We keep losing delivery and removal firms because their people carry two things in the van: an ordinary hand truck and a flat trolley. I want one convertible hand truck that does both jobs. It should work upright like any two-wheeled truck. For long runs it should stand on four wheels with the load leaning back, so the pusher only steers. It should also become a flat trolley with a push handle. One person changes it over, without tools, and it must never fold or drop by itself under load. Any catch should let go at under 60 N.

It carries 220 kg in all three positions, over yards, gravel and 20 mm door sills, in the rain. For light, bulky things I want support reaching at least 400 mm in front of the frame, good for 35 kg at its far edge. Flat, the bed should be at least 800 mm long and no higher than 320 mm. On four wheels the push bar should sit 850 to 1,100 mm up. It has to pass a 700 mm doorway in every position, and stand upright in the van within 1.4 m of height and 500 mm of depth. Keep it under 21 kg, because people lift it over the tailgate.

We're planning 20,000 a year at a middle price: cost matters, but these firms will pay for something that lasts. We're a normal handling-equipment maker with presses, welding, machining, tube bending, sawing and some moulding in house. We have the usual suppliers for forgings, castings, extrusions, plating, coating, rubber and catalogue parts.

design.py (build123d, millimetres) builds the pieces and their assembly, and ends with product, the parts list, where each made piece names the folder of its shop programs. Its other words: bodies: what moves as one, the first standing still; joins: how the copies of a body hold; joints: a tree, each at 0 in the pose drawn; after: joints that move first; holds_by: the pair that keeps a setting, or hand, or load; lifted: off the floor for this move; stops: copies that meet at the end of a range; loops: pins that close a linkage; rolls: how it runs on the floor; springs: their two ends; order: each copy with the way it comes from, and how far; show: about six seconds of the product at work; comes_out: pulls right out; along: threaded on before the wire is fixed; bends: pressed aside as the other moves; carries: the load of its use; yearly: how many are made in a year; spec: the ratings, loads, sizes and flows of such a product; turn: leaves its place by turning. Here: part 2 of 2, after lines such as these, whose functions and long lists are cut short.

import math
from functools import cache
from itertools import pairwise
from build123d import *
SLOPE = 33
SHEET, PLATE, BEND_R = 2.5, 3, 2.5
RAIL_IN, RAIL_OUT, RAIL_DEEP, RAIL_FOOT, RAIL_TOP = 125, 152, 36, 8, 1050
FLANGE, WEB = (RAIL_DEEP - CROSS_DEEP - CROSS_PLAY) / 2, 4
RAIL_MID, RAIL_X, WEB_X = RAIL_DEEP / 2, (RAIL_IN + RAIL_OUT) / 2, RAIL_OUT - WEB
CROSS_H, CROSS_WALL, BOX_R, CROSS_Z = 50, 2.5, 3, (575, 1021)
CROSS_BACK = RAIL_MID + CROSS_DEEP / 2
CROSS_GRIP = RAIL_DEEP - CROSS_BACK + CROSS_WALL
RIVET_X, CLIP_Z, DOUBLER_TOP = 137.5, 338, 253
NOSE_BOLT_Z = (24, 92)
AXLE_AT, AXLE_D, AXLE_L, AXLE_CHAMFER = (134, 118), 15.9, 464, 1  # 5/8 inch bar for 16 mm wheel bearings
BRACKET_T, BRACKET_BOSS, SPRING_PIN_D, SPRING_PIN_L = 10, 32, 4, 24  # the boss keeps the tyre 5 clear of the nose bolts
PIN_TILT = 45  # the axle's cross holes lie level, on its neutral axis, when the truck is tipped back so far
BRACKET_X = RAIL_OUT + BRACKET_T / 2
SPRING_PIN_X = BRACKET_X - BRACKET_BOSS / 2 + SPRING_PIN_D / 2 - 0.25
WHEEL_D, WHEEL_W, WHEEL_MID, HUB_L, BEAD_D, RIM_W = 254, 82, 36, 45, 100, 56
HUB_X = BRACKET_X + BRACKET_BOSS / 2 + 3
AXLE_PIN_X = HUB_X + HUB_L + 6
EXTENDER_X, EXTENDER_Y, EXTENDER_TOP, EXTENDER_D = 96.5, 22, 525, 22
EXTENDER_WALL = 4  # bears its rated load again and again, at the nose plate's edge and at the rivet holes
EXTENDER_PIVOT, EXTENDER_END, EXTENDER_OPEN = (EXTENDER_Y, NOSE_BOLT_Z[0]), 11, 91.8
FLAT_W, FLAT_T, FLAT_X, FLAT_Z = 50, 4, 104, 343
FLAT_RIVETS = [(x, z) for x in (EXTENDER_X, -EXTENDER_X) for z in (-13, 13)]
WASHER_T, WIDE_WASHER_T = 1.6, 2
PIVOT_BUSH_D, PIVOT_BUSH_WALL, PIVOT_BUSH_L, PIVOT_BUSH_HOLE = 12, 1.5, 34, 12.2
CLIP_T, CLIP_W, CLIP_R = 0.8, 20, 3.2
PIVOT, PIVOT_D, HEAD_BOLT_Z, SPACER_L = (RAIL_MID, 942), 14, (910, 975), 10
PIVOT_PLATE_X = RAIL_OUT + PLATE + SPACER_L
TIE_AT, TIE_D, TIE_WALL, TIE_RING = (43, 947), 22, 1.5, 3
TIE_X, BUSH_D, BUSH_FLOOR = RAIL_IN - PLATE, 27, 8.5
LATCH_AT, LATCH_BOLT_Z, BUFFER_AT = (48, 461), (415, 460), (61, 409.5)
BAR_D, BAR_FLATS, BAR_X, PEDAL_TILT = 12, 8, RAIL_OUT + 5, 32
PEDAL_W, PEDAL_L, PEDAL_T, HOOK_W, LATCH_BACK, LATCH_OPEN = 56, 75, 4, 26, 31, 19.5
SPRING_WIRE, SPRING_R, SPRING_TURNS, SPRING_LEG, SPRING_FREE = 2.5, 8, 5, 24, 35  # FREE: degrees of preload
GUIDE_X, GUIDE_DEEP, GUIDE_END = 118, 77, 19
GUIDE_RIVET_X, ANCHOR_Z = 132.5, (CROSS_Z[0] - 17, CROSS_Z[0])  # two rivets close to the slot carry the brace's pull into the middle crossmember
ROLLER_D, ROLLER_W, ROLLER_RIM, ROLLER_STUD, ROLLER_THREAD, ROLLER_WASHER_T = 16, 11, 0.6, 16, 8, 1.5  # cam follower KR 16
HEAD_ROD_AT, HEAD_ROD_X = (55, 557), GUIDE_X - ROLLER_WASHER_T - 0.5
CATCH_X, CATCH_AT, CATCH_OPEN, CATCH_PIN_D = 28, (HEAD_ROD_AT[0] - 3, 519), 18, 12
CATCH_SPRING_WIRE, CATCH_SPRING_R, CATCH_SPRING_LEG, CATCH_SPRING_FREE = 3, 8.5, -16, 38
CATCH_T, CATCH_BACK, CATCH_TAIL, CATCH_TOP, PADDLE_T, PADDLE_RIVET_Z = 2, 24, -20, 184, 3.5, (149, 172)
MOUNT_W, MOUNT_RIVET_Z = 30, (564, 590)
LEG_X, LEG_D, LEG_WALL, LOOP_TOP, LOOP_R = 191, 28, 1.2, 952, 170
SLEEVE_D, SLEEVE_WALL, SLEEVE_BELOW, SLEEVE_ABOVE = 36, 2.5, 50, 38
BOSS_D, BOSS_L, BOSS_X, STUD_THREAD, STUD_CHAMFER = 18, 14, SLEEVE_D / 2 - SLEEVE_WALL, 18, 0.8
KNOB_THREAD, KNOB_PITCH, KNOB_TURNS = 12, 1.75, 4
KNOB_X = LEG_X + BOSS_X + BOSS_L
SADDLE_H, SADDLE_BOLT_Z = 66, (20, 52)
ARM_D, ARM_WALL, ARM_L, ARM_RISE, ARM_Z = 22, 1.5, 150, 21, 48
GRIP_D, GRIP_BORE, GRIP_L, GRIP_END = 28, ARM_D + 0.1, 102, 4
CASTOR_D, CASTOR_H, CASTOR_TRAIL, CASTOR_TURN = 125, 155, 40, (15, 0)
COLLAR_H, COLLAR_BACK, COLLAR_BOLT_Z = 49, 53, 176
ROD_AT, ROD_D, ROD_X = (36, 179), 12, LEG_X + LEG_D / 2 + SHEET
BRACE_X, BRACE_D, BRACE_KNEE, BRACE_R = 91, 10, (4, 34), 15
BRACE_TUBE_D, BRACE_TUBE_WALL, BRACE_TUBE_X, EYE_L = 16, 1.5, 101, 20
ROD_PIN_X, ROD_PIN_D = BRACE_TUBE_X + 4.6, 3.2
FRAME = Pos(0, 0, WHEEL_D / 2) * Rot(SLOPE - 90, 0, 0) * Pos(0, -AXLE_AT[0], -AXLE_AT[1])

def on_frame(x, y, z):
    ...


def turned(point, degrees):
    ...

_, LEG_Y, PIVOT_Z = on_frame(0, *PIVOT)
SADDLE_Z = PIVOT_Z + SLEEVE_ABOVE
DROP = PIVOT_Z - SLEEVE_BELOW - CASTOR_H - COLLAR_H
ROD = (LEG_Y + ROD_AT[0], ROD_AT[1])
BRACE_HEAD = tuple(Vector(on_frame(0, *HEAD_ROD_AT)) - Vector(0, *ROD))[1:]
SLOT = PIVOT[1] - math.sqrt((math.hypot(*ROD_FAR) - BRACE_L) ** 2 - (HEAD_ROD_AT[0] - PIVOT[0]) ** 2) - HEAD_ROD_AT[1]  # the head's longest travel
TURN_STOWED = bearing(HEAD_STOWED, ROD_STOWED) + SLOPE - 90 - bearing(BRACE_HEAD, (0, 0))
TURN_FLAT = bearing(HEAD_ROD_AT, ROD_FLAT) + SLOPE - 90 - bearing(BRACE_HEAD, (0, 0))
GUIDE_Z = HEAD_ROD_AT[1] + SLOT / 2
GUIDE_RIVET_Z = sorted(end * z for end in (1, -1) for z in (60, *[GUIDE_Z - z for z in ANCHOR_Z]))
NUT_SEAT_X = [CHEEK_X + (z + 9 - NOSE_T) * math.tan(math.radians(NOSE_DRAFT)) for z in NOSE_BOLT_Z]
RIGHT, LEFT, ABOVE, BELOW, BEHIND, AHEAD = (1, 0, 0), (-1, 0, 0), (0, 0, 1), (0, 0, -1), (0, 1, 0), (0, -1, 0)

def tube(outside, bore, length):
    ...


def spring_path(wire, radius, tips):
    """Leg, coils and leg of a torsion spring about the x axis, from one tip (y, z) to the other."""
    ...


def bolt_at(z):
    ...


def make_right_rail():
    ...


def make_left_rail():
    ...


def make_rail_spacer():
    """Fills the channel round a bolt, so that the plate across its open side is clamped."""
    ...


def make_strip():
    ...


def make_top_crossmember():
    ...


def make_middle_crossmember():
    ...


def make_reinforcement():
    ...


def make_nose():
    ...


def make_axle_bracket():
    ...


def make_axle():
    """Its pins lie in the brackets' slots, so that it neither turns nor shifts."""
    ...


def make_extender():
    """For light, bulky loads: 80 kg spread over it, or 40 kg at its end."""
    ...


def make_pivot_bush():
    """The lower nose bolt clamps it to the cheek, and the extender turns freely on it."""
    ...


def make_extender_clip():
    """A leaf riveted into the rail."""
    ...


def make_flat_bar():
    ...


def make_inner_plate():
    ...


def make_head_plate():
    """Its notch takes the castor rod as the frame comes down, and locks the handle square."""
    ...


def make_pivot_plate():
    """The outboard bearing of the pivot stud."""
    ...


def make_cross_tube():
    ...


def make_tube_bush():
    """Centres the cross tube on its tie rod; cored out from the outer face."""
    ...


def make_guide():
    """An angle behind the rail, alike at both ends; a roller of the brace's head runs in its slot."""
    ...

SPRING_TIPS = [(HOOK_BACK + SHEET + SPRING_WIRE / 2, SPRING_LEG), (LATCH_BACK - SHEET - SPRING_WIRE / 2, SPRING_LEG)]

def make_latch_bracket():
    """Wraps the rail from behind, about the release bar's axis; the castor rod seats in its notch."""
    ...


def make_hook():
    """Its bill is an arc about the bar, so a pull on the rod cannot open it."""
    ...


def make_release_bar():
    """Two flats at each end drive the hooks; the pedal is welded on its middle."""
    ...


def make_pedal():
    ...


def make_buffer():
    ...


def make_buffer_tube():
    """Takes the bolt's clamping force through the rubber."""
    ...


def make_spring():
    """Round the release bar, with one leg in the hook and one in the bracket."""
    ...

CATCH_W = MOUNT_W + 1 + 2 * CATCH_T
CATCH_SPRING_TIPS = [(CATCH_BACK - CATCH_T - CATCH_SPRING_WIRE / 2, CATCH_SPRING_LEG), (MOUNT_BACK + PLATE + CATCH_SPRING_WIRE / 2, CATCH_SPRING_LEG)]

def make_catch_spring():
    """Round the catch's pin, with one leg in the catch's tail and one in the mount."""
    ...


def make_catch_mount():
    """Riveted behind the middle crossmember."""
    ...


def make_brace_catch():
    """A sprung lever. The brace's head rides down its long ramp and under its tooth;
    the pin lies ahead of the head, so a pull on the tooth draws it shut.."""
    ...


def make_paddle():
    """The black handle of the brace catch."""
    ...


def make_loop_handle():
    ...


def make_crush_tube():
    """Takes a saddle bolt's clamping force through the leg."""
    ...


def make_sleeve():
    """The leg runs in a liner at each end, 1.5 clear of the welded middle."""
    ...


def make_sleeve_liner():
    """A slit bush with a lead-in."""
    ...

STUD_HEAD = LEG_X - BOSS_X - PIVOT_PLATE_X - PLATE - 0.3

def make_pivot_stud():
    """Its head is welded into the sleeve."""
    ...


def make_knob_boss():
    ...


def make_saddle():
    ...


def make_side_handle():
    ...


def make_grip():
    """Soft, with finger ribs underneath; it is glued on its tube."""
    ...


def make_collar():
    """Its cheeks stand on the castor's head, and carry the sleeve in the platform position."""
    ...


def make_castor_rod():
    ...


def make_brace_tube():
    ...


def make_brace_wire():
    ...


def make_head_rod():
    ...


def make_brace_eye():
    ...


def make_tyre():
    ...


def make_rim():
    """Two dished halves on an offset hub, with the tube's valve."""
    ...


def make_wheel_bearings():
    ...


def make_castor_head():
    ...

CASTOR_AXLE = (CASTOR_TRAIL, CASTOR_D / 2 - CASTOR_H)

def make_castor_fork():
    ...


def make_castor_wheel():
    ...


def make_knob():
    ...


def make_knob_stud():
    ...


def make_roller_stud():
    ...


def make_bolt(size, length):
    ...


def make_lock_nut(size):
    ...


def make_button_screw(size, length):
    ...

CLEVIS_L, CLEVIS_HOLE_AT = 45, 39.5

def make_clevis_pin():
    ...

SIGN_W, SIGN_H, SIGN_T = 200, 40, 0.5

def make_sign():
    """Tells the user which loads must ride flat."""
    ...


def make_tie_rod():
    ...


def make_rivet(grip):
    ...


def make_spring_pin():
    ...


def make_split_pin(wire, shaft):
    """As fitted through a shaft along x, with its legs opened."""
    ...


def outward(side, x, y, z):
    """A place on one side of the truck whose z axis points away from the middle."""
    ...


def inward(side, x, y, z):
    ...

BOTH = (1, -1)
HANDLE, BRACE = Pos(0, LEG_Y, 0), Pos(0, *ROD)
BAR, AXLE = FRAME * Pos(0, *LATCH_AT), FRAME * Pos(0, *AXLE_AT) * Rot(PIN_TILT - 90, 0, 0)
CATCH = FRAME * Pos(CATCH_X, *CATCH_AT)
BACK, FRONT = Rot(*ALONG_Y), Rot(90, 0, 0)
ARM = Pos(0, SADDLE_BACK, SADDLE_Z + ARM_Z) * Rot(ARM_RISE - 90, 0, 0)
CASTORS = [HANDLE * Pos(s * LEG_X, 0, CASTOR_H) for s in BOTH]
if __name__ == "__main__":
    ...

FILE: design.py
    FORKS = [place * Rot(0, 0, turn) for place, turn in zip(CASTORS, CASTOR_TURN)]
    WHEELS = [outward(s, HUB_X + WHEEL_MID, 0, WHEEL_D / 2) for s in BOTH]
    BUSH_END, ROLLER_X = NUT_SEAT_X[0] - PIVOT_BUSH_L, HEAD_ROD_X + ROLLER_WASHER_T
    CHEEK_IN, CHEEK_OUT, STRAP_IN = RAIL_IN - SHEET, RAIL_OUT + SHEET, LEG_X - LEG_D / 2 - SHEET

    strip, reinforcement, axle_bracket, guide = make_strip(), make_reinforcement(), make_axle_bracket(), make_guide()
    inner_plate, head_plate, pivot_plate, tube_bush = make_inner_plate(), make_head_plate(), make_pivot_plate(), make_tube_bush()
    latch_bracket, hook, buffer, spring = make_latch_bracket(), make_hook(), make_buffer(), make_spring()
    sleeve, pivot_stud, knob_boss, knob, knob_stud = make_sleeve(), make_pivot_stud(), make_knob_boss(), make_knob(), make_knob_stud()
    saddle, side_handle, grip, collar, brace_wire = make_saddle(), make_side_handle(), make_grip(), make_collar(), make_brace_wire()
    clip, liner, roller_stud = make_extender_clip(), make_sleeve_liner(), make_roller_stud()
    tyre, rim, bearings = make_tyre(), make_rim(), make_wheel_bearings()
    castor_head, castor_fork, castor_wheel = make_castor_head(), make_castor_fork(), make_castor_wheel()
    washer_m6 = tube(12, 6.4, WASHER_T)
    bolt_m6, nut_m6, nut_m8, rivet = make_bolt(6, 45), make_lock_nut(6), make_lock_nut(8), make_rivet(CROSS_GRIP)
    assembly = Compound(children=[
        FRAME * make_right_rail(),  # Right rail-1
        FRAME * make_left_rail(),  # Left rail-1
        *[FRAME * Pos(s * RAIL_OUT, RAIL_MID, 0) * Rot(0, 0, 90 - s * 90) * strip for s in BOTH],  # Strip
        *[FRAME * outward(s, RAIL_IN, *bolt_at(z)) * make_rail_spacer() for z in LATCH_BOLT_Z + HEAD_BOLT_Z for s in BOTH],  # Rail spacer
        FRAME * Pos(0, RAIL_MID, CROSS_Z[0]) * make_middle_crossmember(),  # Middle crossmember-1
        FRAME * Pos(0, RAIL_MID, CROSS_Z[1]) * make_top_crossmember(),  # Top crossmember-1
        FRAME * Pos(0, CROSS_BACK + SIGN_T / 2, CROSS_Z[1]) * make_sign(),  # Sign-1
        *[FRAME * Pos(s * RIVET_X, 0, z) * FRONT * rivet for z in CROSS_Z for s in BOTH],  # Rivet
        *[FRAME * Pos(s * RIVET_X, RAIL_DEEP, CROSS_Z[1]) * BACK * rivet for s in BOTH],  # Rivet
        *[FRAME * Pos(CATCH_X, CROSS_BACK + PLATE, z) * BACK * rivet for z in MOUNT_RIVET_Z],  # Rivet
        *[FRAME * Pos(s * GUIDE_RIVET_X, RAIL_DEEP + SHEET, GUIDE_Z + z) * BACK * rivet for s in BOTH for z in GUIDE_RIVET_Z[2:]],  # Rivet
        *[FRAME * Pos(x, EXTENDER_Y + EXTENDER_D / 2 + FLAT_T, FLAT_Z + z) * BACK * make_rivet(FLAT_T + EXTENDER_WALL + 0.1) for x, z in FLAT_RIVETS],  # Tube rivet
        *[FRAME * Pos(s * GUIDE_RIVET_X, RAIL_DEEP + SHEET, z) * BACK * make_rivet(SHEET + CROSS_GRIP) for z in ANCHOR_Z for s in BOTH],  # Long rivet
        *[FRAME * Pos(s * GUIDE_X, RAIL_DEEP, GUIDE_Z) * Rot(0, 90 - s * 90, 0) * guide for s in BOTH],  # Guide
        *[FRAME * Pos(s * (RAIL_IN + WEB_X) / 2, RAIL_MID, 0) * reinforcement for s in BOTH],  # Reinforcement
        FRAME * make_nose(),  # Nose plate-1
        *[FRAME * Pos(s * BRACKET_X, 0, 0) * axle_bracket for s in BOTH],  # Axle bracket
        *[FRAME * outward(s, RAIL_OUT + BRACKET_T, *bolt_at(z)) * tube(16, 8.4, WASHER_T) for z in NOSE_BOLT_Z for s in BOTH],  # Bolt washer
        *[FRAME * outward(s, RAIL_OUT + BRACKET_T + WASHER_T, *bolt_at(NOSE_BOLT_Z[1])) * make_button_screw(8, 55) for s in BOTH],  # Bolt M8x55
        *[FRAME * outward(s, RAIL_OUT + BRACKET_T + WASHER_T, *EXTENDER_PIVOT) * make_bolt(8, 100) for s in BOTH],  # Bolt M8x100
        *[FRAME * inward(s, x, *bolt_at(z)) * nut_m8 for x, z in zip((BUSH_END - WIDE_WASHER_T, NUT_SEAT_X[1]), NOSE_BOLT_Z) for s in BOTH],  # Nut M8
        AXLE * make_axle(),  # Axle-1
        *[AXLE * Pos(s * SPRING_PIN_X, 0, 0) * make_spring_pin() for s in BOTH],  # Spring pin
        *[FRAME * outward(s, x, *AXLE_AT) * tube(30, 17, 3) for x in (HUB_X - 3, HUB_X + HUB_L + 1) for s in BOTH],  # Axle washer
        *[AXLE * Pos(s * AXLE_PIN_X, 0, 0) * make_split_pin(3.6, AXLE_D) for s in BOTH],  # Axle split pin
        *[FRAME * outward(s, HUB_X, *AXLE_AT) * bearings for s in BOTH],  # Wheel bearings
        *[place * rim for place in WHEELS],  # Wheel rim
        *[place * tyre for place in WHEELS],  # Tyre
        FRAME * Pos(0, EXTENDER_Y, 0) * make_extender(),  # Extender-1
        FRAME * Pos(0, EXTENDER_Y + (EXTENDER_D + FLAT_T) / 2, FLAT_Z) * make_flat_bar(),  # Flat bar-1
        *[FRAME * outward(s, BUSH_END, *EXTENDER_PIVOT) * make_pivot_bush() for s in BOTH],  # Pivot bush
        *[FRAME * inward(s, BUSH_END, *EXTENDER_PIVOT) * tube(24, 8.4, WIDE_WASHER_T) for s in BOTH],  # Wide washer
        *[FRAME * Pos(0, 0, CLIP_Z) * Rot(0, 90 - s * 90, 0) * clip for s in BOTH],  # Extender clip
        *[FRAME * Pos(s * RIVET_X, 0, CLIP_Z) * FRONT * make_rivet(FLANGE + CLIP_T) for s in BOTH],  # Short rivet
        *[FRAME * Pos(s * RAIL_X, *LATCH_AT) * latch_bracket for s in BOTH],  # Latch bracket
        *[FRAME * Pos(s * RAIL_X, *LATCH_AT) * hook for s in BOTH],  # Hook
        *[FRAME * Pos(s * RAIL_X, *LATCH_AT) * spring for s in BOTH],  # Spring
        *[FRAME * outward(s, RAIL_IN, *BUFFER_AT) * buffer for s in BOTH],  # Buffer
        *[FRAME * outward(s, CHEEK_OUT, *at) * bolt_m6 for at in (*map(bolt_at, LATCH_BOLT_Z), BUFFER_AT) for s in BOTH],  # Bolt M6x45
        *[FRAME * outward(s, RAIL_IN, *BUFFER_AT) * make_buffer_tube() for s in BOTH],  # Buffer tube
        *[FRAME * inward(s, CHEEK_IN, *at) * washer_m6 for at in (*map(bolt_at, LATCH_BOLT_Z), BUFFER_AT) for s in BOTH],  # Washer M6
        *[FRAME * inward(s, CHEEK_IN - WASHER_T, *at) * nut_m6 for at in (*map(bolt_at, LATCH_BOLT_Z), BUFFER_AT) for s in BOTH],  # Nut M6
        BAR * make_release_bar(),  # Release bar-1
        BAR * Rot(PEDAL_TILT, 0, 0) * Pos(0, 0, BAR_D / 2) * make_pedal(),  # Pedal-1
        CATCH * make_catch_mount(),  # Catch mount-1
        CATCH * make_brace_catch(),  # Brace catch-1
        CATCH * make_catch_spring(),  # Catch spring-1
        CATCH * Pos(0, CATCH_BACK + PADDLE_T, 0) * FRONT * make_paddle(),  # Paddle-1
        *[CATCH * Pos(0, CATCH_BACK + PADDLE_T, z) * BACK * rivet for z in PADDLE_RIVET_Z],  # Rivet
        CATCH * outward(1, CATCH_W / 2, 0, 0) * make_clevis_pin(),  # Clevis pin-1
        CATCH * outward(-1, CATCH_W / 2, 0, 0) * tube(24, 13, 2.5),  # Catch washer-1
        CATCH * Pos(CATCH_W / 2 - CLEVIS_HOLE_AT, 0, 0) * make_split_pin(2.8, CATCH_PIN_D),  # Catch split pin-1
        *[FRAME * Pos(s * (RAIL_IN - PLATE / 2), 0, 0) * inner_plate for s in BOTH],  # Inner plate
        *[FRAME * Pos(s * (RAIL_OUT + PLATE / 2), 0, 0) * head_plate for s in BOTH],  # Head plate
        *[FRAME * Pos(s * (PIVOT_PLATE_X + PLATE / 2), 0, 0) * pivot_plate for s in BOTH],  # Pivot plate
        *[FRAME * outward(s, RAIL_OUT + PLATE, *bolt_at(z)) * tube(12, 6.4, SPACER_L) for z in HEAD_BOLT_Z for s in BOTH],  # Spacer
        *[FRAME * outward(s, PIVOT_PLATE_X + PLATE, *bolt_at(z)) * make_bolt(6, 55) for z in HEAD_BOLT_Z for s in BOTH],  # Bolt M6x55

        *[FRAME * inward(s, TIE_X, *bolt_at(z)) * nut_m6 for z in HEAD_BOLT_Z for s in BOTH],  # Nut M6
        FRAME * inward(1, TIE_X - TIE_RING, *TIE_AT) * make_cross_tube(),  # Cross tube-1

        *[FRAME * inward(s, TIE_X, *TIE_AT) * tube_bush for s in BOTH],  # Tube bush
        FRAME * outward(1, 135, *TIE_AT) * make_tie_rod(),  # Tie rod-1
        *[FRAME * outward(s, RAIL_IN, *TIE_AT) * nut_m6 for s in BOTH],  # Nut M6
        *[HANDLE * Pos(s * LEG_X, 0, PIVOT_Z) * sleeve for s in BOTH],  # Sleeve
        *[HANDLE * Pos(s * LEG_X, 0, PIVOT_Z + z) * Rot(0, flip, 0) * liner for z, flip in ((-SLEEVE_BELOW, 0), (SLEEVE_ABOVE, 180)) for s in BOTH],  # Sleeve liner
        *[HANDLE * outward(s, LEG_X - BOSS_X - STUD_HEAD, 0, PIVOT_Z) * pivot_stud for s in BOTH],  # Pivot stud
        *[HANDLE * inward(s, TIE_X - 0.3, 0, PIVOT_Z) * tube(20, 10.5, 2) for s in BOTH],  # Pivot washer
        *[HANDLE * inward(s, TIE_X - 2.3, 0, PIVOT_Z) * make_lock_nut(10) for s in BOTH],  # Nut M10
        *[HANDLE * outward(s, LEG_X + BOSS_X, 0, PIVOT_Z) * knob_boss for s in BOTH],  # Knob boss
        *[HANDLE * outward(s, KNOB_X, 0, PIVOT_Z) * knob for s in BOTH],  # Star knob
        *[HANDLE * outward(s, KNOB_X, 0, PIVOT_Z) * knob_stud for s in BOTH],  # Knob stud
        HANDLE * make_loop_handle(),  # Loop handle-1
        *[HANDLE * Pos(s * LEG_X, 0, SADDLE_Z) * saddle for s in BOTH],  # Saddle
        *[HANDLE * Pos(s * LEG_X, 0, 0) * ARM * side_handle for s in BOTH],  # Side handle
        *[HANDLE * Pos(s * LEG_X, 0, 0) * ARM * Pos(0, 0, ARM_L + GRIP_END - GRIP_L) * grip for s in BOTH],  # Grip
        *[HANDLE * outward(s, ROD_X, 0, SADDLE_Z + z) * bolt_m6 for z in SADDLE_BOLT_Z for s in BOTH],  # Bolt M6x45
        *[HANDLE * outward(s, LEG_X - LEG_D / 2, 0, SADDLE_Z + z) * make_crush_tube() for z in SADDLE_BOLT_Z for s in BOTH],  # Crush tube
        *[HANDLE * inward(s, STRAP_IN, 0, SADDLE_Z + z) * washer_m6 for z in SADDLE_BOLT_Z for s in BOTH],  # Washer M6
        *[HANDLE * inward(s, STRAP_IN - WASHER_T, 0, SADDLE_Z + z) * nut_m6 for z in SADDLE_BOLT_Z for s in BOTH],  # Nut M6
        *[place * collar for place in CASTORS],  # Collar
        *[HANDLE * outward(s, ROD_X, 0, COLLAR_BOLT_Z) * make_bolt(8, 45) for s in BOTH],  # Bolt M8x45
        *[HANDLE * inward(s, STRAP_IN, 0, COLLAR_BOLT_Z) * nut_m8 for s in BOTH],  # Nut M8
        *[place * castor_head for place in CASTORS],  # Castor head
        *[place * castor_fork for place in FORKS],  # Castor fork
        *[place * Pos(0, *CASTOR_AXLE) * castor_wheel for place in FORKS],  # Castor wheel
        BRACE * make_castor_rod(),  # Castor rod-1
        *[BRACE * outward(s, ROD_X, 0, 0) * tube(18, 6.4, 1.6) for s in BOTH],  # End washer
        *[BRACE * outward(s, ROD_X + 1.6, 0, 0) * make_button_screw(6, 16) for s in BOTH],  # Rod screw
        *[BRACE * outward(s, BRACE_TUBE_X + 0.4, 0, 0) * tube(24, 13, 2.5) for s in BOTH],  # Rod washer
        *[BRACE * Pos(s * ROD_PIN_X, 0, 0) * make_split_pin(2.8, ROD_D) for s in BOTH],  # Rod split pin
        BRACE * inward(1, BRACE_TUBE_X, 0, 0) * make_brace_tube(),  # Brace tube-1
        *[BRACE * Pos(s * BRACE_X, 0, 0) * brace_wire for s in BOTH],  # Brace wire
        *[BRACE * outward(s, BRACE_X - EYE_L / 2, *BRACE_HEAD) * make_brace_eye() for s in BOTH],  # Brace eye
        BRACE * Pos(0, *BRACE_HEAD) * make_head_rod(),  # Head rod-1
        *[BRACE * outward(s, HEAD_ROD_X, *BRACE_HEAD) * tube(25, 6.4, ROLLER_WASHER_T) for s in BOTH],  # Roller washer
        *[BRACE * outward(s, ROLLER_X, *BRACE_HEAD) * roller_stud for s in BOTH],  # Roller stud
        *[BRACE * outward(s, ROLLER_X + ROLLER_RIM, *BRACE_HEAD) * tube(ROLLER_D, 10.05, ROLLER_W) for s in BOTH],  # Head roller
    ])


def made(folder, material, finish, **more):
    return {"folder": folder, "material": material, "finish": finish, **more}


def bought(name, material, finish, grams, **more):
    return {"bought": name, "material": material, "finish": finish, "grams": grams, **more}


def copies(name, *numbers):
    return [f"{name}-{n}" for n in numbers]


def pair(*names):
    return [copy for name in names for copy in copies(name, 1, 2)]


def put(names, way=None, travel=60):
    return {"put": names, "from": way, "travel": travel} if way else {"put": [*names]}


def each_side(*names, travel=60, first=1, inside=False):
    """The right copy of each name goes in from the right, and the left one from the left; or both from inside."""
    return [put([f"{name}-{first + k}" for name in names], [-x if inside else x, 0, 0], travel) for k, x in enumerate((1, -1))]


def hinge(name, on, moves, at, axis=(1, 0, 0), **more):
    return {"name": name, "type": "hinge", "on": on, "moves": moves, "at": at, "axis": axis, **more}


def spring_between(copy, body, at, *sizes):
    first, _, last = spring_path(*sizes)
    return {"copy": copy, "from": [body, on_frame(*(first @ 0 + at))], "to": ["frame", on_frame(*(last @ 1 + at))]}


ALUMINIUM, DIE_CAST, SPRING_STEEL, ZINC = "aluminium 6061-T6", "aluminium A380", "stainless spring steel 301", "zinc steel"
STEEL, STRONG_STEEL, ROD_STEEL = "mild steel S235", "structural steel S355", "steel C45"
STAINLESS = "stainless steel"  # bolts and screws in A2-70, where they stand in the rain or lie on chrome
WHEEL = "pneumatic wheel 4.10/3.50-4, 254 x 82, offset hub, bore 16, 160 kg"
CASTOR = "swivel castor 125 x 32 with brake, round stem 25 x 45, 100 kg"  # the brake locks wheel and swivel: set, it keeps a stowed castor turned back
KNOB = "star knob 63, M12x20 stud with dog point, DIN 6336"
ROLLER = "cam follower KR 16 PP, sealed needle roller 16 x 11 on an M6 stud"
HEADWARD, REARWARD = (0, *turned((1, 0), SLOPE)), (0, *turned((0, -1), SLOPE))
FOOTWARD, FRONTWARD = tuple(-Vector(HEADWARD)), tuple(-Vector(REARWARD))
PIN_WAY = (0, *turned((0, -1), SLOPE + PIN_TILT))
RATING = 2450
SIDES = ((1, "right", 1), (2, "left", -1))
UNLOCKED = {"right knob": 360 * KNOB_TURNS, "left knob": 360 * KNOB_TURNS}
CAUGHT, RAISED, RELEASED = {"fold.slide": 0, "fold.turn": 0}, {"drop": 0, "brace": 0}, {"catch": CATCH_OPEN, "pedal": LATCH_OPEN}
RIVETED = [(copies("Rivet", 7, 8), ["Catch mount-1", "Middle crossmember-1"]), (copies("Rivet", 17, 18), ["Paddle-1", "Brace catch-1"]),
           (copies("Tube rivet", 1, 2, 3, 4), ["Flat bar-1", "Extender-1"])]
for n, rail in ((1, "Right rail-1"), (2, "Left rail-1")):
    RIVETED += [(copies("Short rivet", n), [rail, f"Extender clip-{n}"]), (copies("Rivet", n), [rail, "Middle crossmember-1"]), (copies("Rivet", n + 2, n + 4), [rail, "Top crossmember-1"]),
                (copies("Rivet", *range(4 * n + 5, 4 * n + 9)), [f"Guide-{n}", rail]), (copies("Long rivet", n, n + 2), [f"Guide-{n}", "Middle crossmember-1"])]

product = {
    "name": "Convertible aluminium hand truck",
    "yearly": 20000,
    "pieces": {
        "Right rail": made("right_rail", ALUMINIUM, "aluminium"),
        "Left rail": made("left_rail", ALUMINIUM, "aluminium"),
        "Strip": made("strip", "PVC", "black plastic"),
        "Rail spacer": made("rail_spacer", ALUMINIUM, "aluminium"),
        "Middle crossmember": made("middle_crossmember", ALUMINIUM, "aluminium"),
        "Top crossmember": made("top_crossmember", ALUMINIUM, "aluminium"),
        "Reinforcement": made("reinforcement", ALUMINIUM, "aluminium"),
        "Nose plate": made("nose", DIE_CAST, "#a2a0a3 paint"),
        "Axle bracket": made("axle_bracket", DIE_CAST, "aluminium"),
        "Axle": made("axle", ROD_STEEL, ZINC),
        "Extender": made("extender", ALUMINIUM, "aluminium"),
        "Flat bar": made("flat_bar", ALUMINIUM, "aluminium"),
        "Pivot bush": made("pivot_bush", STRONG_STEEL, ZINC),
        "Extender clip": made("extender_clip", SPRING_STEEL, "stainless steel", flexible=True),
        "Guide": made("guide", STRONG_STEEL, ZINC),
        "Latch bracket": made("latch_bracket", STEEL, ZINC),
        "Hook": made("hook", STRONG_STEEL, ZINC),
        "Release bar": made("release_bar", STRONG_STEEL, ZINC),
        "Pedal": made("pedal", STRONG_STEEL, ZINC),
        "Buffer": made("buffer", "rubber EPDM", "black rubber"),
        "Buffer tube": made("buffer_tube", STEEL, ZINC),
        "Spring": made("spring", SPRING_STEEL, "stainless steel"),
        "Catch mount": made("catch_mount", STRONG_STEEL, ZINC),
        "Brace catch": made("brace_catch", STRONG_STEEL, ZINC),
        "Catch spring": made("catch_spring", SPRING_STEEL, "stainless steel"),
        "Paddle": made("paddle", "PA6-GF30", "black plastic"),
        "Inner plate": made("inner_plate", STEEL, ZINC),
        "Head plate": made("head_plate", STEEL, ZINC),
        "Pivot plate": made("pivot_plate", STEEL, ZINC),
        "Cross tube": made("cross_tube", ALUMINIUM, "aluminium"),
        "Tube bush": made("tube_bush", "PA6-GF30", "black plastic"),
        "Sleeve": made("sleeve", STEEL, ZINC),
        "Sleeve liner": made("sleeve_liner", "acetal (POM)", "white plastic"),
        "Pivot stud": made("pivot_stud", "cold-heading steel C10C", ZINC),
        "Knob boss": made("knob_boss", STEEL, ZINC, threads=[{"male": False, "d": KNOB_THREAD, "pitch": KNOB_PITCH, "from": [0, 0, 0], "to": [0, 0, BOSS_L]}]),
        "Loop handle": made("loop_handle", STRONG_STEEL, "chrome"),
        "Crush tube": made("crush_tube", STEEL, ZINC),
        "Saddle": made("saddle", STEEL, "chrome"),
        "Side handle": made("side_handle", STEEL, "chrome"),
        "Grip": made("grip", "rubber NBR", "black rubber"),
        "Collar": made("collar", STEEL, "chrome"),
        "Castor rod": made("castor_rod", "steel 42CrMo4", ZINC),  # tempered, and baked after plating
        "Brace tube": made("brace_tube", STEEL, ZINC),
        "Brace wire": made("brace_wire", STRONG_STEEL, ZINC),
        "Brace eye": made("brace_eye", STEEL, ZINC),
        "Head rod": made("head_rod", ROD_STEEL, ZINC),
        "Tyre": bought(WHEEL, "rubber", "black rubber", 1000),
        "Wheel rim": bought(WHEEL, STEEL, ZINC, 600),
        "Wheel bearings": bought(WHEEL, "bearing steel", "steel", 110),
        "Castor head": bought(CASTOR, ZINC, ZINC, 125),
        "Castor fork": bought(CASTOR, ZINC, ZINC, 250),
        "Castor wheel": bought(CASTOR, "rubber", "black rubber", 360),
        "Star knob": bought(KNOB, "pa6, glass-filled", "black plastic", 64.5),
        "Knob stud": bought(KNOB, ZINC, ZINC, 36, threads=[{"male": True, "d": KNOB_THREAD, "pitch": KNOB_PITCH, "from": [0, 0, 0], "to": [0, 0, -BOSS_L]}]),
        "Roller stud": bought(ROLLER, "bearing steel", "steel", 10, threads=[{"male": True, "d": 6, "pitch": 1, "from": [0, 0, ROLLER_THREAD - ROLLER_STUD], "to": [0, 0, -ROLLER_STUD]}]),  # with thread locker
        "Head roller": bought(ROLLER, "bearing steel", "steel", 9),
        "Rivet": bought("blind rivet 4.8x10 ISO 15979, steel", "mild steel", ZINC, 2.3, set=True),
        "Short rivet": bought("blind rivet 4.8x8 ISO 15979, steel", "mild steel", ZINC, 2, set=True),
        "Long rivet": bought("blind rivet 4.8x12 ISO 15979, steel", "mild steel", ZINC, 2.6, set=True),
        "Tube rivet": bought("blind rivet 4.8x16 ISO 15979, steel", "mild steel", ZINC, 3.1, set=True),
        "Spring pin": bought("slotted spring pin ISO 8752 4 x 24, heavy duty", "spring steel", "oiled spring steel", 1.5),
        "Axle split pin": bought("split pin 4x25 ISO 1234", "mild steel", ZINC, 2.9, set=True),
        **{name: bought("split pin 3.2x20 ISO 1234", "mild steel", ZINC, 1.4, set=True) for name in ("Rod split pin", "Catch split pin")},
        "Sign": bought("printed sign 200 x 40 x 0.5, anodised aluminium, self-adhesive", "aluminium", "aluminium", 10.8),
        "Clevis pin": bought("clevis pin ISO2341 B 12 x 45, 3.2 mm cross hole, zinc-plated", "mild steel", ZINC, 49),
        "Spacer": bought("aluminium round spacer M6 x 10, plain, outside 12", "aluminium", "aluminium", 2.2),
        "End washer": bought("large or penny washer ISO7093 M6, 18 x 1.6, zinc steel", ZINC, ZINC, 2.8),
        "Tie rod": {"bought": "ROD M6x270", "finish": STAINLESS},
        "Rod screw": {"bought": "ISO7380 M6x16", "finish": STAINLESS},  # with a thread-locking patch
        "Wide washer": bought("large or penny washer ISO7093 M8, 24 x 2, zinc steel", ZINC, ZINC, 6.2),
        "Roller washer": bought("mudguard washer M6, 25 x 1.5, zinc steel", ZINC, ZINC, 5.4),
        "Catch washer": {"bought": "ISO7089 M12"},
        "Washer M6": {"bought": "ISO7089 M6"},
        "Bolt washer": {"bought": "ISO7089 M8"},
        "Pivot washer": {"bought": "ISO7089 M10"},
        "Rod washer": {"bought": "ISO7089 M12"},
        "Axle washer": {"bought": "ISO7089 M16"},
        "Bolt M8x55": {"bought": "ISO7380 M8x55", "finish": ZINC},
        **{f"Bolt {size}": {"bought": f"ISO4017 {size}", "finish": STAINLESS} for size in ("M6x45", "M8x45")},
        **{f"Bolt {size}": {"bought": f"ISO4017 {size}", "finish": ZINC} for size in ("M6x55", "M8x100")},
        **{f"Nut {size}": {"bought": f"ISO10511 {size}"} for size in ("M6", "M8", "M10")},
    },
    "bodies": {
        "frame": ["Right rail-1"],
        "sleeves": [*pair("Sleeve", "Pivot stud", "Pivot washer", "Nut M10", "Knob boss"), *copies("Sleeve liner", 1, 2, 3, 4)],
        "handle": ["Loop handle-1", "Castor rod-1", *copies("Bolt M6x45", 7, 8, 9, 10), *copies("Nut M6", 13, 14, 15, 16), *copies("Nut M8", 5, 6),
                   *copies("Crush tube", 1, 2, 3, 4), *copies("Washer M6", 7, 8, 9, 10),
                   *pair("Saddle", "Side handle", "Grip", "Collar", "Bolt M8x45", "Castor head", "End washer", "Rod screw", "Rod washer", "Rod split pin")],
        "head rod": ["Head rod-1", *pair("Roller washer", "Roller stud")],
        "brace": ["Brace tube-1", *pair("Brace wire", "Brace eye")],
        "catch": ["Brace catch-1", "Paddle-1", *copies("Rivet", 17, 18), "Clevis pin-1", "Catch washer-1", "Catch split pin-1"],
        "latch": ["Release bar-1", "Pedal-1", *pair("Hook")],
        "extender": ["Extender-1", "Flat bar-1", *copies("Tube rivet", 1, 2, 3, 4)],
        **{f"{side} {body}": [f"{name}-{n}" for name in names] for n, side, _ in SIDES
           for body, names in (("wheel", ("Tyre", "Wheel rim")), ("knob", ("Star knob", "Knob stud")), ("roller", ("Head roller",)), ("fork", ("Castor fork",)), ("castor", ("Castor wheel",)))},
    },
    "joins": [  # all welds are MIG
        *[[f"{a}-{n}", f"{b}-{n}", "weld"] for n in (1, 2) for a, b in (("Pivot stud", "Sleeve"), ("Knob boss", "Sleeve"), ("Side handle", "Saddle"))],
        *[[f"Grip-{n}", f"Side handle-{n}", "glue"] for n in (1, 2)],
        *[[f"Sleeve liner-{n + k}", f"Sleeve-{n}", "snap"] for n in (1, 2) for k in (0, 2)],
        ["Pedal-1", "Release bar-1", "weld"],
        ["Sign-1", "Top crossmember-1", "glue"],
        *[[f"Brace wire-{n}", end, "weld"] for n in (1, 2) for end in ("Brace tube-1", f"Brace eye-{n}")],
        *[[rivet, piece, "stake"] for rivets, pieces in RIVETED for rivet in rivets for piece in pieces],  # a blind rivet's mandrel upsets its tail
        *[[pin, "Axle-1", "press"] for pin in pair("Spring pin")],
    ],
    "joints": [
        hinge("swing", "frame", "sleeves", (0, LEG_Y, PIVOT_Z)),  # it never turns all round: the brace leads it from -56 (stowed) to 33 (platform)
        # The dog points pin the legs at the two ends of the drop, where the stops line the holes up; between them the user holds the frame
        {"name": "drop", "type": "slide", "on": "sleeves", "moves": "handle", "at": (LEG_X, LEG_Y, PIVOT_Z), "axis": ABOVE, "range": [0, DROP], "after": {**UNLOCKED, **CAUGHT}, "holds_by": ["Knob stud-1", "Loop handle-1"]},
        # For the fold the truck's head is lifted until it stands on its nose plate. The brace locks past centre: as the legs are pulled out, its head
        # rolls through the centre and drops into the catch. To fold, one hand pulls the paddle and the other lifts the brace past the centre.
        # The catch holds one end of the fold, the hooks the other, and a hand only what lies between
        {"name": "fold", "type": "turn-slide", "on": "frame", "moves": "head rod", "at": on_frame(0, *HEAD_ROD_AT), "axis": HEADWARD, "about": RIGHT, "range": {"slide": [0, SLOT], "turn": [TURN_STOWED, 0]},
         "after": {**RELEASED, **RAISED}, "holds_by": "hand", "lifted": True},
        hinge("brace", "head rod", "brace", on_frame(0, *HEAD_ROD_AT), range=[0, TURN_FLAT], after={**UNLOCKED, **CAUGHT}),
        hinge("catch", "frame", "catch", on_frame(CATCH_X, *CATCH_AT), LEFT, range=[0, CATCH_OPEN]),
        hinge("pedal", "frame", "latch", on_frame(0, *LATCH_AT), LEFT, range=[0, LATCH_OPEN]),
        hinge("extend", "frame", "extender", on_frame(0, *EXTENDER_PIVOT), range=[0, EXTENDER_OPEN], holds_by=["Extender clip-1", "Extender-1"]),
        *[joint for n, side, s in SIDES for joint in (
            {"name": f"{side} knob", "type": "screw", "on": "sleeves", "moves": f"{side} knob", "at": (s * KNOB_X, LEG_Y, PIVOT_Z), "axis": (s, 0, 0), "pitch": KNOB_PITCH, "range": [0, 360 * BOSS_L / KNOB_PITCH], "comes_out": True},
            hinge(f"{side} roller", "head rod", f"{side} roller", on_frame(s * GUIDE_X, *HEAD_ROD_AT)),
            hinge(f"{side} wheel", "frame", f"{side} wheel", (s * HUB_X, 0, WHEEL_D / 2)),
            hinge(f"{side} swivel", "handle", f"{side} fork", (s * LEG_X, LEG_Y, CASTOR_H), ABOVE),
            hinge(f"{side} castor", f"{side} fork", f"{side} castor", tuple((Pos(s * LEG_X, LEG_Y, CASTOR_H) * Rot(0, 0, CASTOR_TURN[n - 1]) * Pos(0, *CASTOR_AXLE)).position), (*turned((1, 0), CASTOR_TURN[n - 1]), 0)))],
    ],
    "loops": [{"between": ["brace", "handle"], "at": (0, *ROD), "axis": RIGHT}],
    "stops": [
        {"joint": "drop", "at": 0, "between": ["Sleeve liner-3", "Saddle-1"]},
        {"joint": "drop", "at": DROP, "between": ["Sleeve liner-1", "Collar-1"]},
        {"joint": "brace", "at": 0, "between": ["Sleeve liner-4", "Saddle-2"]},
        {"joint": "brace", "at": TURN_FLAT, "between": ["Sleeve liner-2", "Collar-2"]},
        {"joint": "fold.slide", "at": 0, "between": ["Head roller-1", "Guide-1"]},
        {"joint": "fold.turn", "at": TURN_STOWED, "between": ["Castor rod-1", "Latch bracket-1"]},
        {"joint": "catch", "at": 0, "between": ["Brace catch-1", "Catch mount-1"]},
        {"joint": "catch", "at": CATCH_OPEN, "between": ["Brace catch-1", "Catch mount-1"]},
        {"joint": "pedal", "at": 0, "between": ["Hook-1", "Right rail-1"]},
        {"joint": "pedal", "at": LATCH_OPEN, "between": ["Hook-1", "Buffer-1"]},
        {"joint": "extend", "at": 0, "between": ["Extender-1", "Catch mount-1"]},
        {"joint": "extend", "at": EXTENDER_OPEN, "between": ["Extender-1", "Nose plate-1"]},
    ],
    "bends": [[clip, "Extender-1"] for clip in pair("Extender clip")],
    "springs": [
        *[spring_between(f"Spring-{n}", "latch", (s * RAIL_X, *LATCH_AT), SPRING_WIRE, SPRING_R, SPRING_TIPS) for n, _, s in SIDES],
        spring_between("Catch spring-1", "catch", (CATCH_X, *CATCH_AT), CATCH_SPRING_WIRE, CATCH_SPRING_R, CATCH_SPRING_TIPS),
    ],
    "rolls": {"along": BEHIND, "wheels": [[f"{side} {joint}", f"{name}-{n}"] for n, side, _ in SIDES for joint, name in (("wheel", "Tyre"), ("castor", "Castor wheel"))]},
    "spec": {"size": [1130, 500, 1030], "grams": 19000,
             "loads": [{"on": "Nose plate-1", "newtons": RATING, "way": FOOTWARD}, {"on": "Loop handle-1", "newtons": 300, "way": AHEAD, "at": (0, LEG_Y, LOOP_TOP)},
                       {"joint": "pedal", "newtons": 400}, {"joint": "catch", "newtons": 150}, {"joint": "extend", "newtons": 400}]},
    "carries": [{"on": ["Right rail-1", "Left rail-1", "Middle crossmember-1", "Nose plate-1"], "newtons": RATING}],
    "order": [
        put(["Right rail-1"]), put(["Middle crossmember-1", "Top crossmember-1"], LEFT), put(["Left rail-1"], LEFT),

        put(pair("Strip"), HEADWARD, RAIL_TOP), put(copies("Rivet", 1, 2, 3, 4), FRONTWARD),
        put(["Extender clip-1"], LEFT), put(["Extender clip-2"], RIGHT), put(pair("Short rivet"), FRONTWARD), put(["Sign-1"], REARWARD),
        {"group": "tie", "steps": [put(["Cross tube-1"]), *each_side("Tube bush"), put(["Tie rod-1"], RIGHT, 280), *each_side("Inner plate"), *each_side("Nut M6", first=11)]},

        put(copies("Rail spacer", 5, 7), LEFT), put(copies("Rail spacer", 6, 8), RIGHT), put(["@tie"], REARWARD, 70), *each_side("Head plate"), *each_side("Spacer"), *each_side("Spacer", first=3), *each_side("Pivot plate"),
        *each_side("Bolt M6x55"), *each_side("Bolt M6x55", first=3),
        *[{"group": f"{side} sleeve", "steps": [put([f"Sleeve-{n}"]), put([f"Pivot stud-{n}"], (-s, 0, 0)), put([f"Knob boss-{n}"], (s, 0, 0)),
                                                 put([f"Sleeve liner-{n}"], BELOW), put([f"Sleeve liner-{n + 2}"], ABOVE)]} for n, side, s in SIDES],
        put(["@right sleeve"], RIGHT, 80), put(["@left sleeve"], LEFT, 80),  # the studs line the plates up before these are tightened
        *each_side("Nut M6", first=7, inside=True), *each_side("Nut M6", first=9, inside=True), *each_side("Pivot washer", inside=True), *each_side("Nut M10", inside=True),
        put(["Catch mount-1", *pair("Guide")], REARWARD), put([*copies("Rivet", *range(5, 17)), *copies("Long rivet", 1, 2, 3, 4)], REARWARD),
        {"group": "catch", "steps": [put(["Brace catch-1"]), put(["Paddle-1"], REARWARD), put(copies("Rivet", 17, 18), REARWARD)]},
        put(["Catch spring-1"], REARWARD), put(["@catch"], REARWARD), put(["Clevis pin-1"], RIGHT), put(["Catch washer-1"], LEFT, 20), put(["Catch split pin-1"], HEADWARD, 10),
        {"group": "brace", "steps": [put(["Brace tube-1"]), put(pair("Brace wire"), ABOVE), put(pair("Brace eye"), ABOVE)]},
        put(["@brace"], REARWARD), put(["Head rod-1"], RIGHT, 260), put(pair("Roller washer"), REARWARD), *each_side("Roller stud", "Head roller"),
        *[{"group": f"{side} buffer", "steps": [put([f"Buffer-{n}"]), put([f"Buffer tube-{n}"], (s, 0, 0))]} for n, side, s in SIDES],
        *[{"group": f"{side} latch", "steps": [put([f"Latch bracket-{n}"]), put([f"Spring-{n}"], FRONTWARD, 90), put([f"Hook-{n}"], FRONTWARD, 90), put([f"@{side} buffer"], FOOTWARD),
                                                put([f"Bolt M6x45-{n + 4}"], (s, 0, 0)), put([f"Washer M6-{n + 4}"], (-s, 0, 0), 20), put([f"Nut M6-{n + 4}"], (-s, 0, 0), 20)]} for n, side, s in SIDES],
        {"group": "latch", "steps": [put(["Release bar-1"]), put(["Pedal-1"], ABOVE), put(["@right latch"], RIGHT), put(["@left latch"], LEFT)]},
        put(copies("Rail spacer", 1, 3), LEFT), put(copies("Rail spacer", 2, 4), RIGHT), put(["@latch"], REARWARD), *each_side("Bolt M6x45"), *each_side("Bolt M6x45", first=3),
        *[step for name in ("Washer M6", "Nut M6") for n in (1, 3) for step in each_side(name, first=n, inside=True, travel=15)],
        put(["Castor rod-1"], RIGHT, 330), *each_side("Rod washer", travel=120), put(pair("Rod split pin"), ABOVE), *each_side("Collar"), *each_side("End washer"), *each_side("Rod screw"),
        put(["Loop handle-1"], ABOVE, 600), *[put([f"Castor {part}-{n}" for part in ("head", "fork", "wheel")], BELOW) for n in (1, 2)],
        *each_side("Bolt M8x45"), *each_side("Nut M8", first=5, inside=True, travel=20),
        *each_side("Star knob", "Knob stud"),
        put(pair("Reinforcement"), FOOTWARD, 260), put(["Nose plate-1"], FOOTWARD, 120), put(["Axle bracket-1"], RIGHT),
        {"group": "axle", "steps": [put(["Axle-1"]), put(pair("Spring pin"), PIN_WAY)]}, put(["@axle"], LEFT, 100), put(["Axle bracket-2"], LEFT, 100),
        *each_side("Bolt washer"), *each_side("Bolt washer", first=3), *each_side("Bolt M8x55"), *each_side("Nut M8", first=3, inside=True),
        {"group": "extender", "steps": [put(["Extender-1"]), put(["Flat bar-1"], REARWARD), put(copies("Tube rivet", 1, 2, 3, 4), REARWARD)]},
        put(["@extender"], FRONTWARD, 220), *each_side("Bolt M8x100", travel=110), *[step for name in ("Pivot bush", "Wide washer", "Nut M8") for step in each_side(name, inside=True)],
        *each_side("Axle washer", travel=70), *each_side("Wheel bearings", "Wheel rim", "Tyre", travel=90), *each_side("Axle washer", first=3), put(pair("Axle split pin"), PIN_WAY, 22),
        *[{"group": f"{side} handle", "steps": [put([f"Saddle-{n}"]), put([f"Side handle-{n}"], BEHIND), put([f"Grip-{n}"], (0, *turned((1, 0), ARM_RISE)), 110)]} for n, side, _ in SIDES],
        *each_side("Crush tube"), *each_side("Crush tube", first=3), put(["@right handle"], BEHIND), put(["@left handle"], BEHIND), *each_side("Bolt M6x45", first=7), *each_side("Bolt M6x45", first=9),
        *[step for name, n in (("Washer M6", 7), ("Washer M6", 9), ("Nut M6", 13), ("Nut M6", 15)) for step in each_side(name, first=n, inside=True, travel=20)],
    ],
    "show": [
        {"move": {"roll": -300}, "seconds": 1},
        {"move": UNLOCKED, "seconds": 0.6},
        {"move": {"drop": DROP, **CAUGHT}, "seconds": 1.2},
        {"move": {"drop": 0, **CAUGHT}, "seconds": 1},
        {"move": {**RELEASED, "right knob": 0, "left knob": 0}, "seconds": 0.5},
        {"move": {"fold.turn": TURN_STOWED, **RAISED}, "seconds": 1.4},
        {"move": {"catch": 0, "pedal": 0, "extend": EXTENDER_OPEN}, "seconds": 0.8},
    ],
}
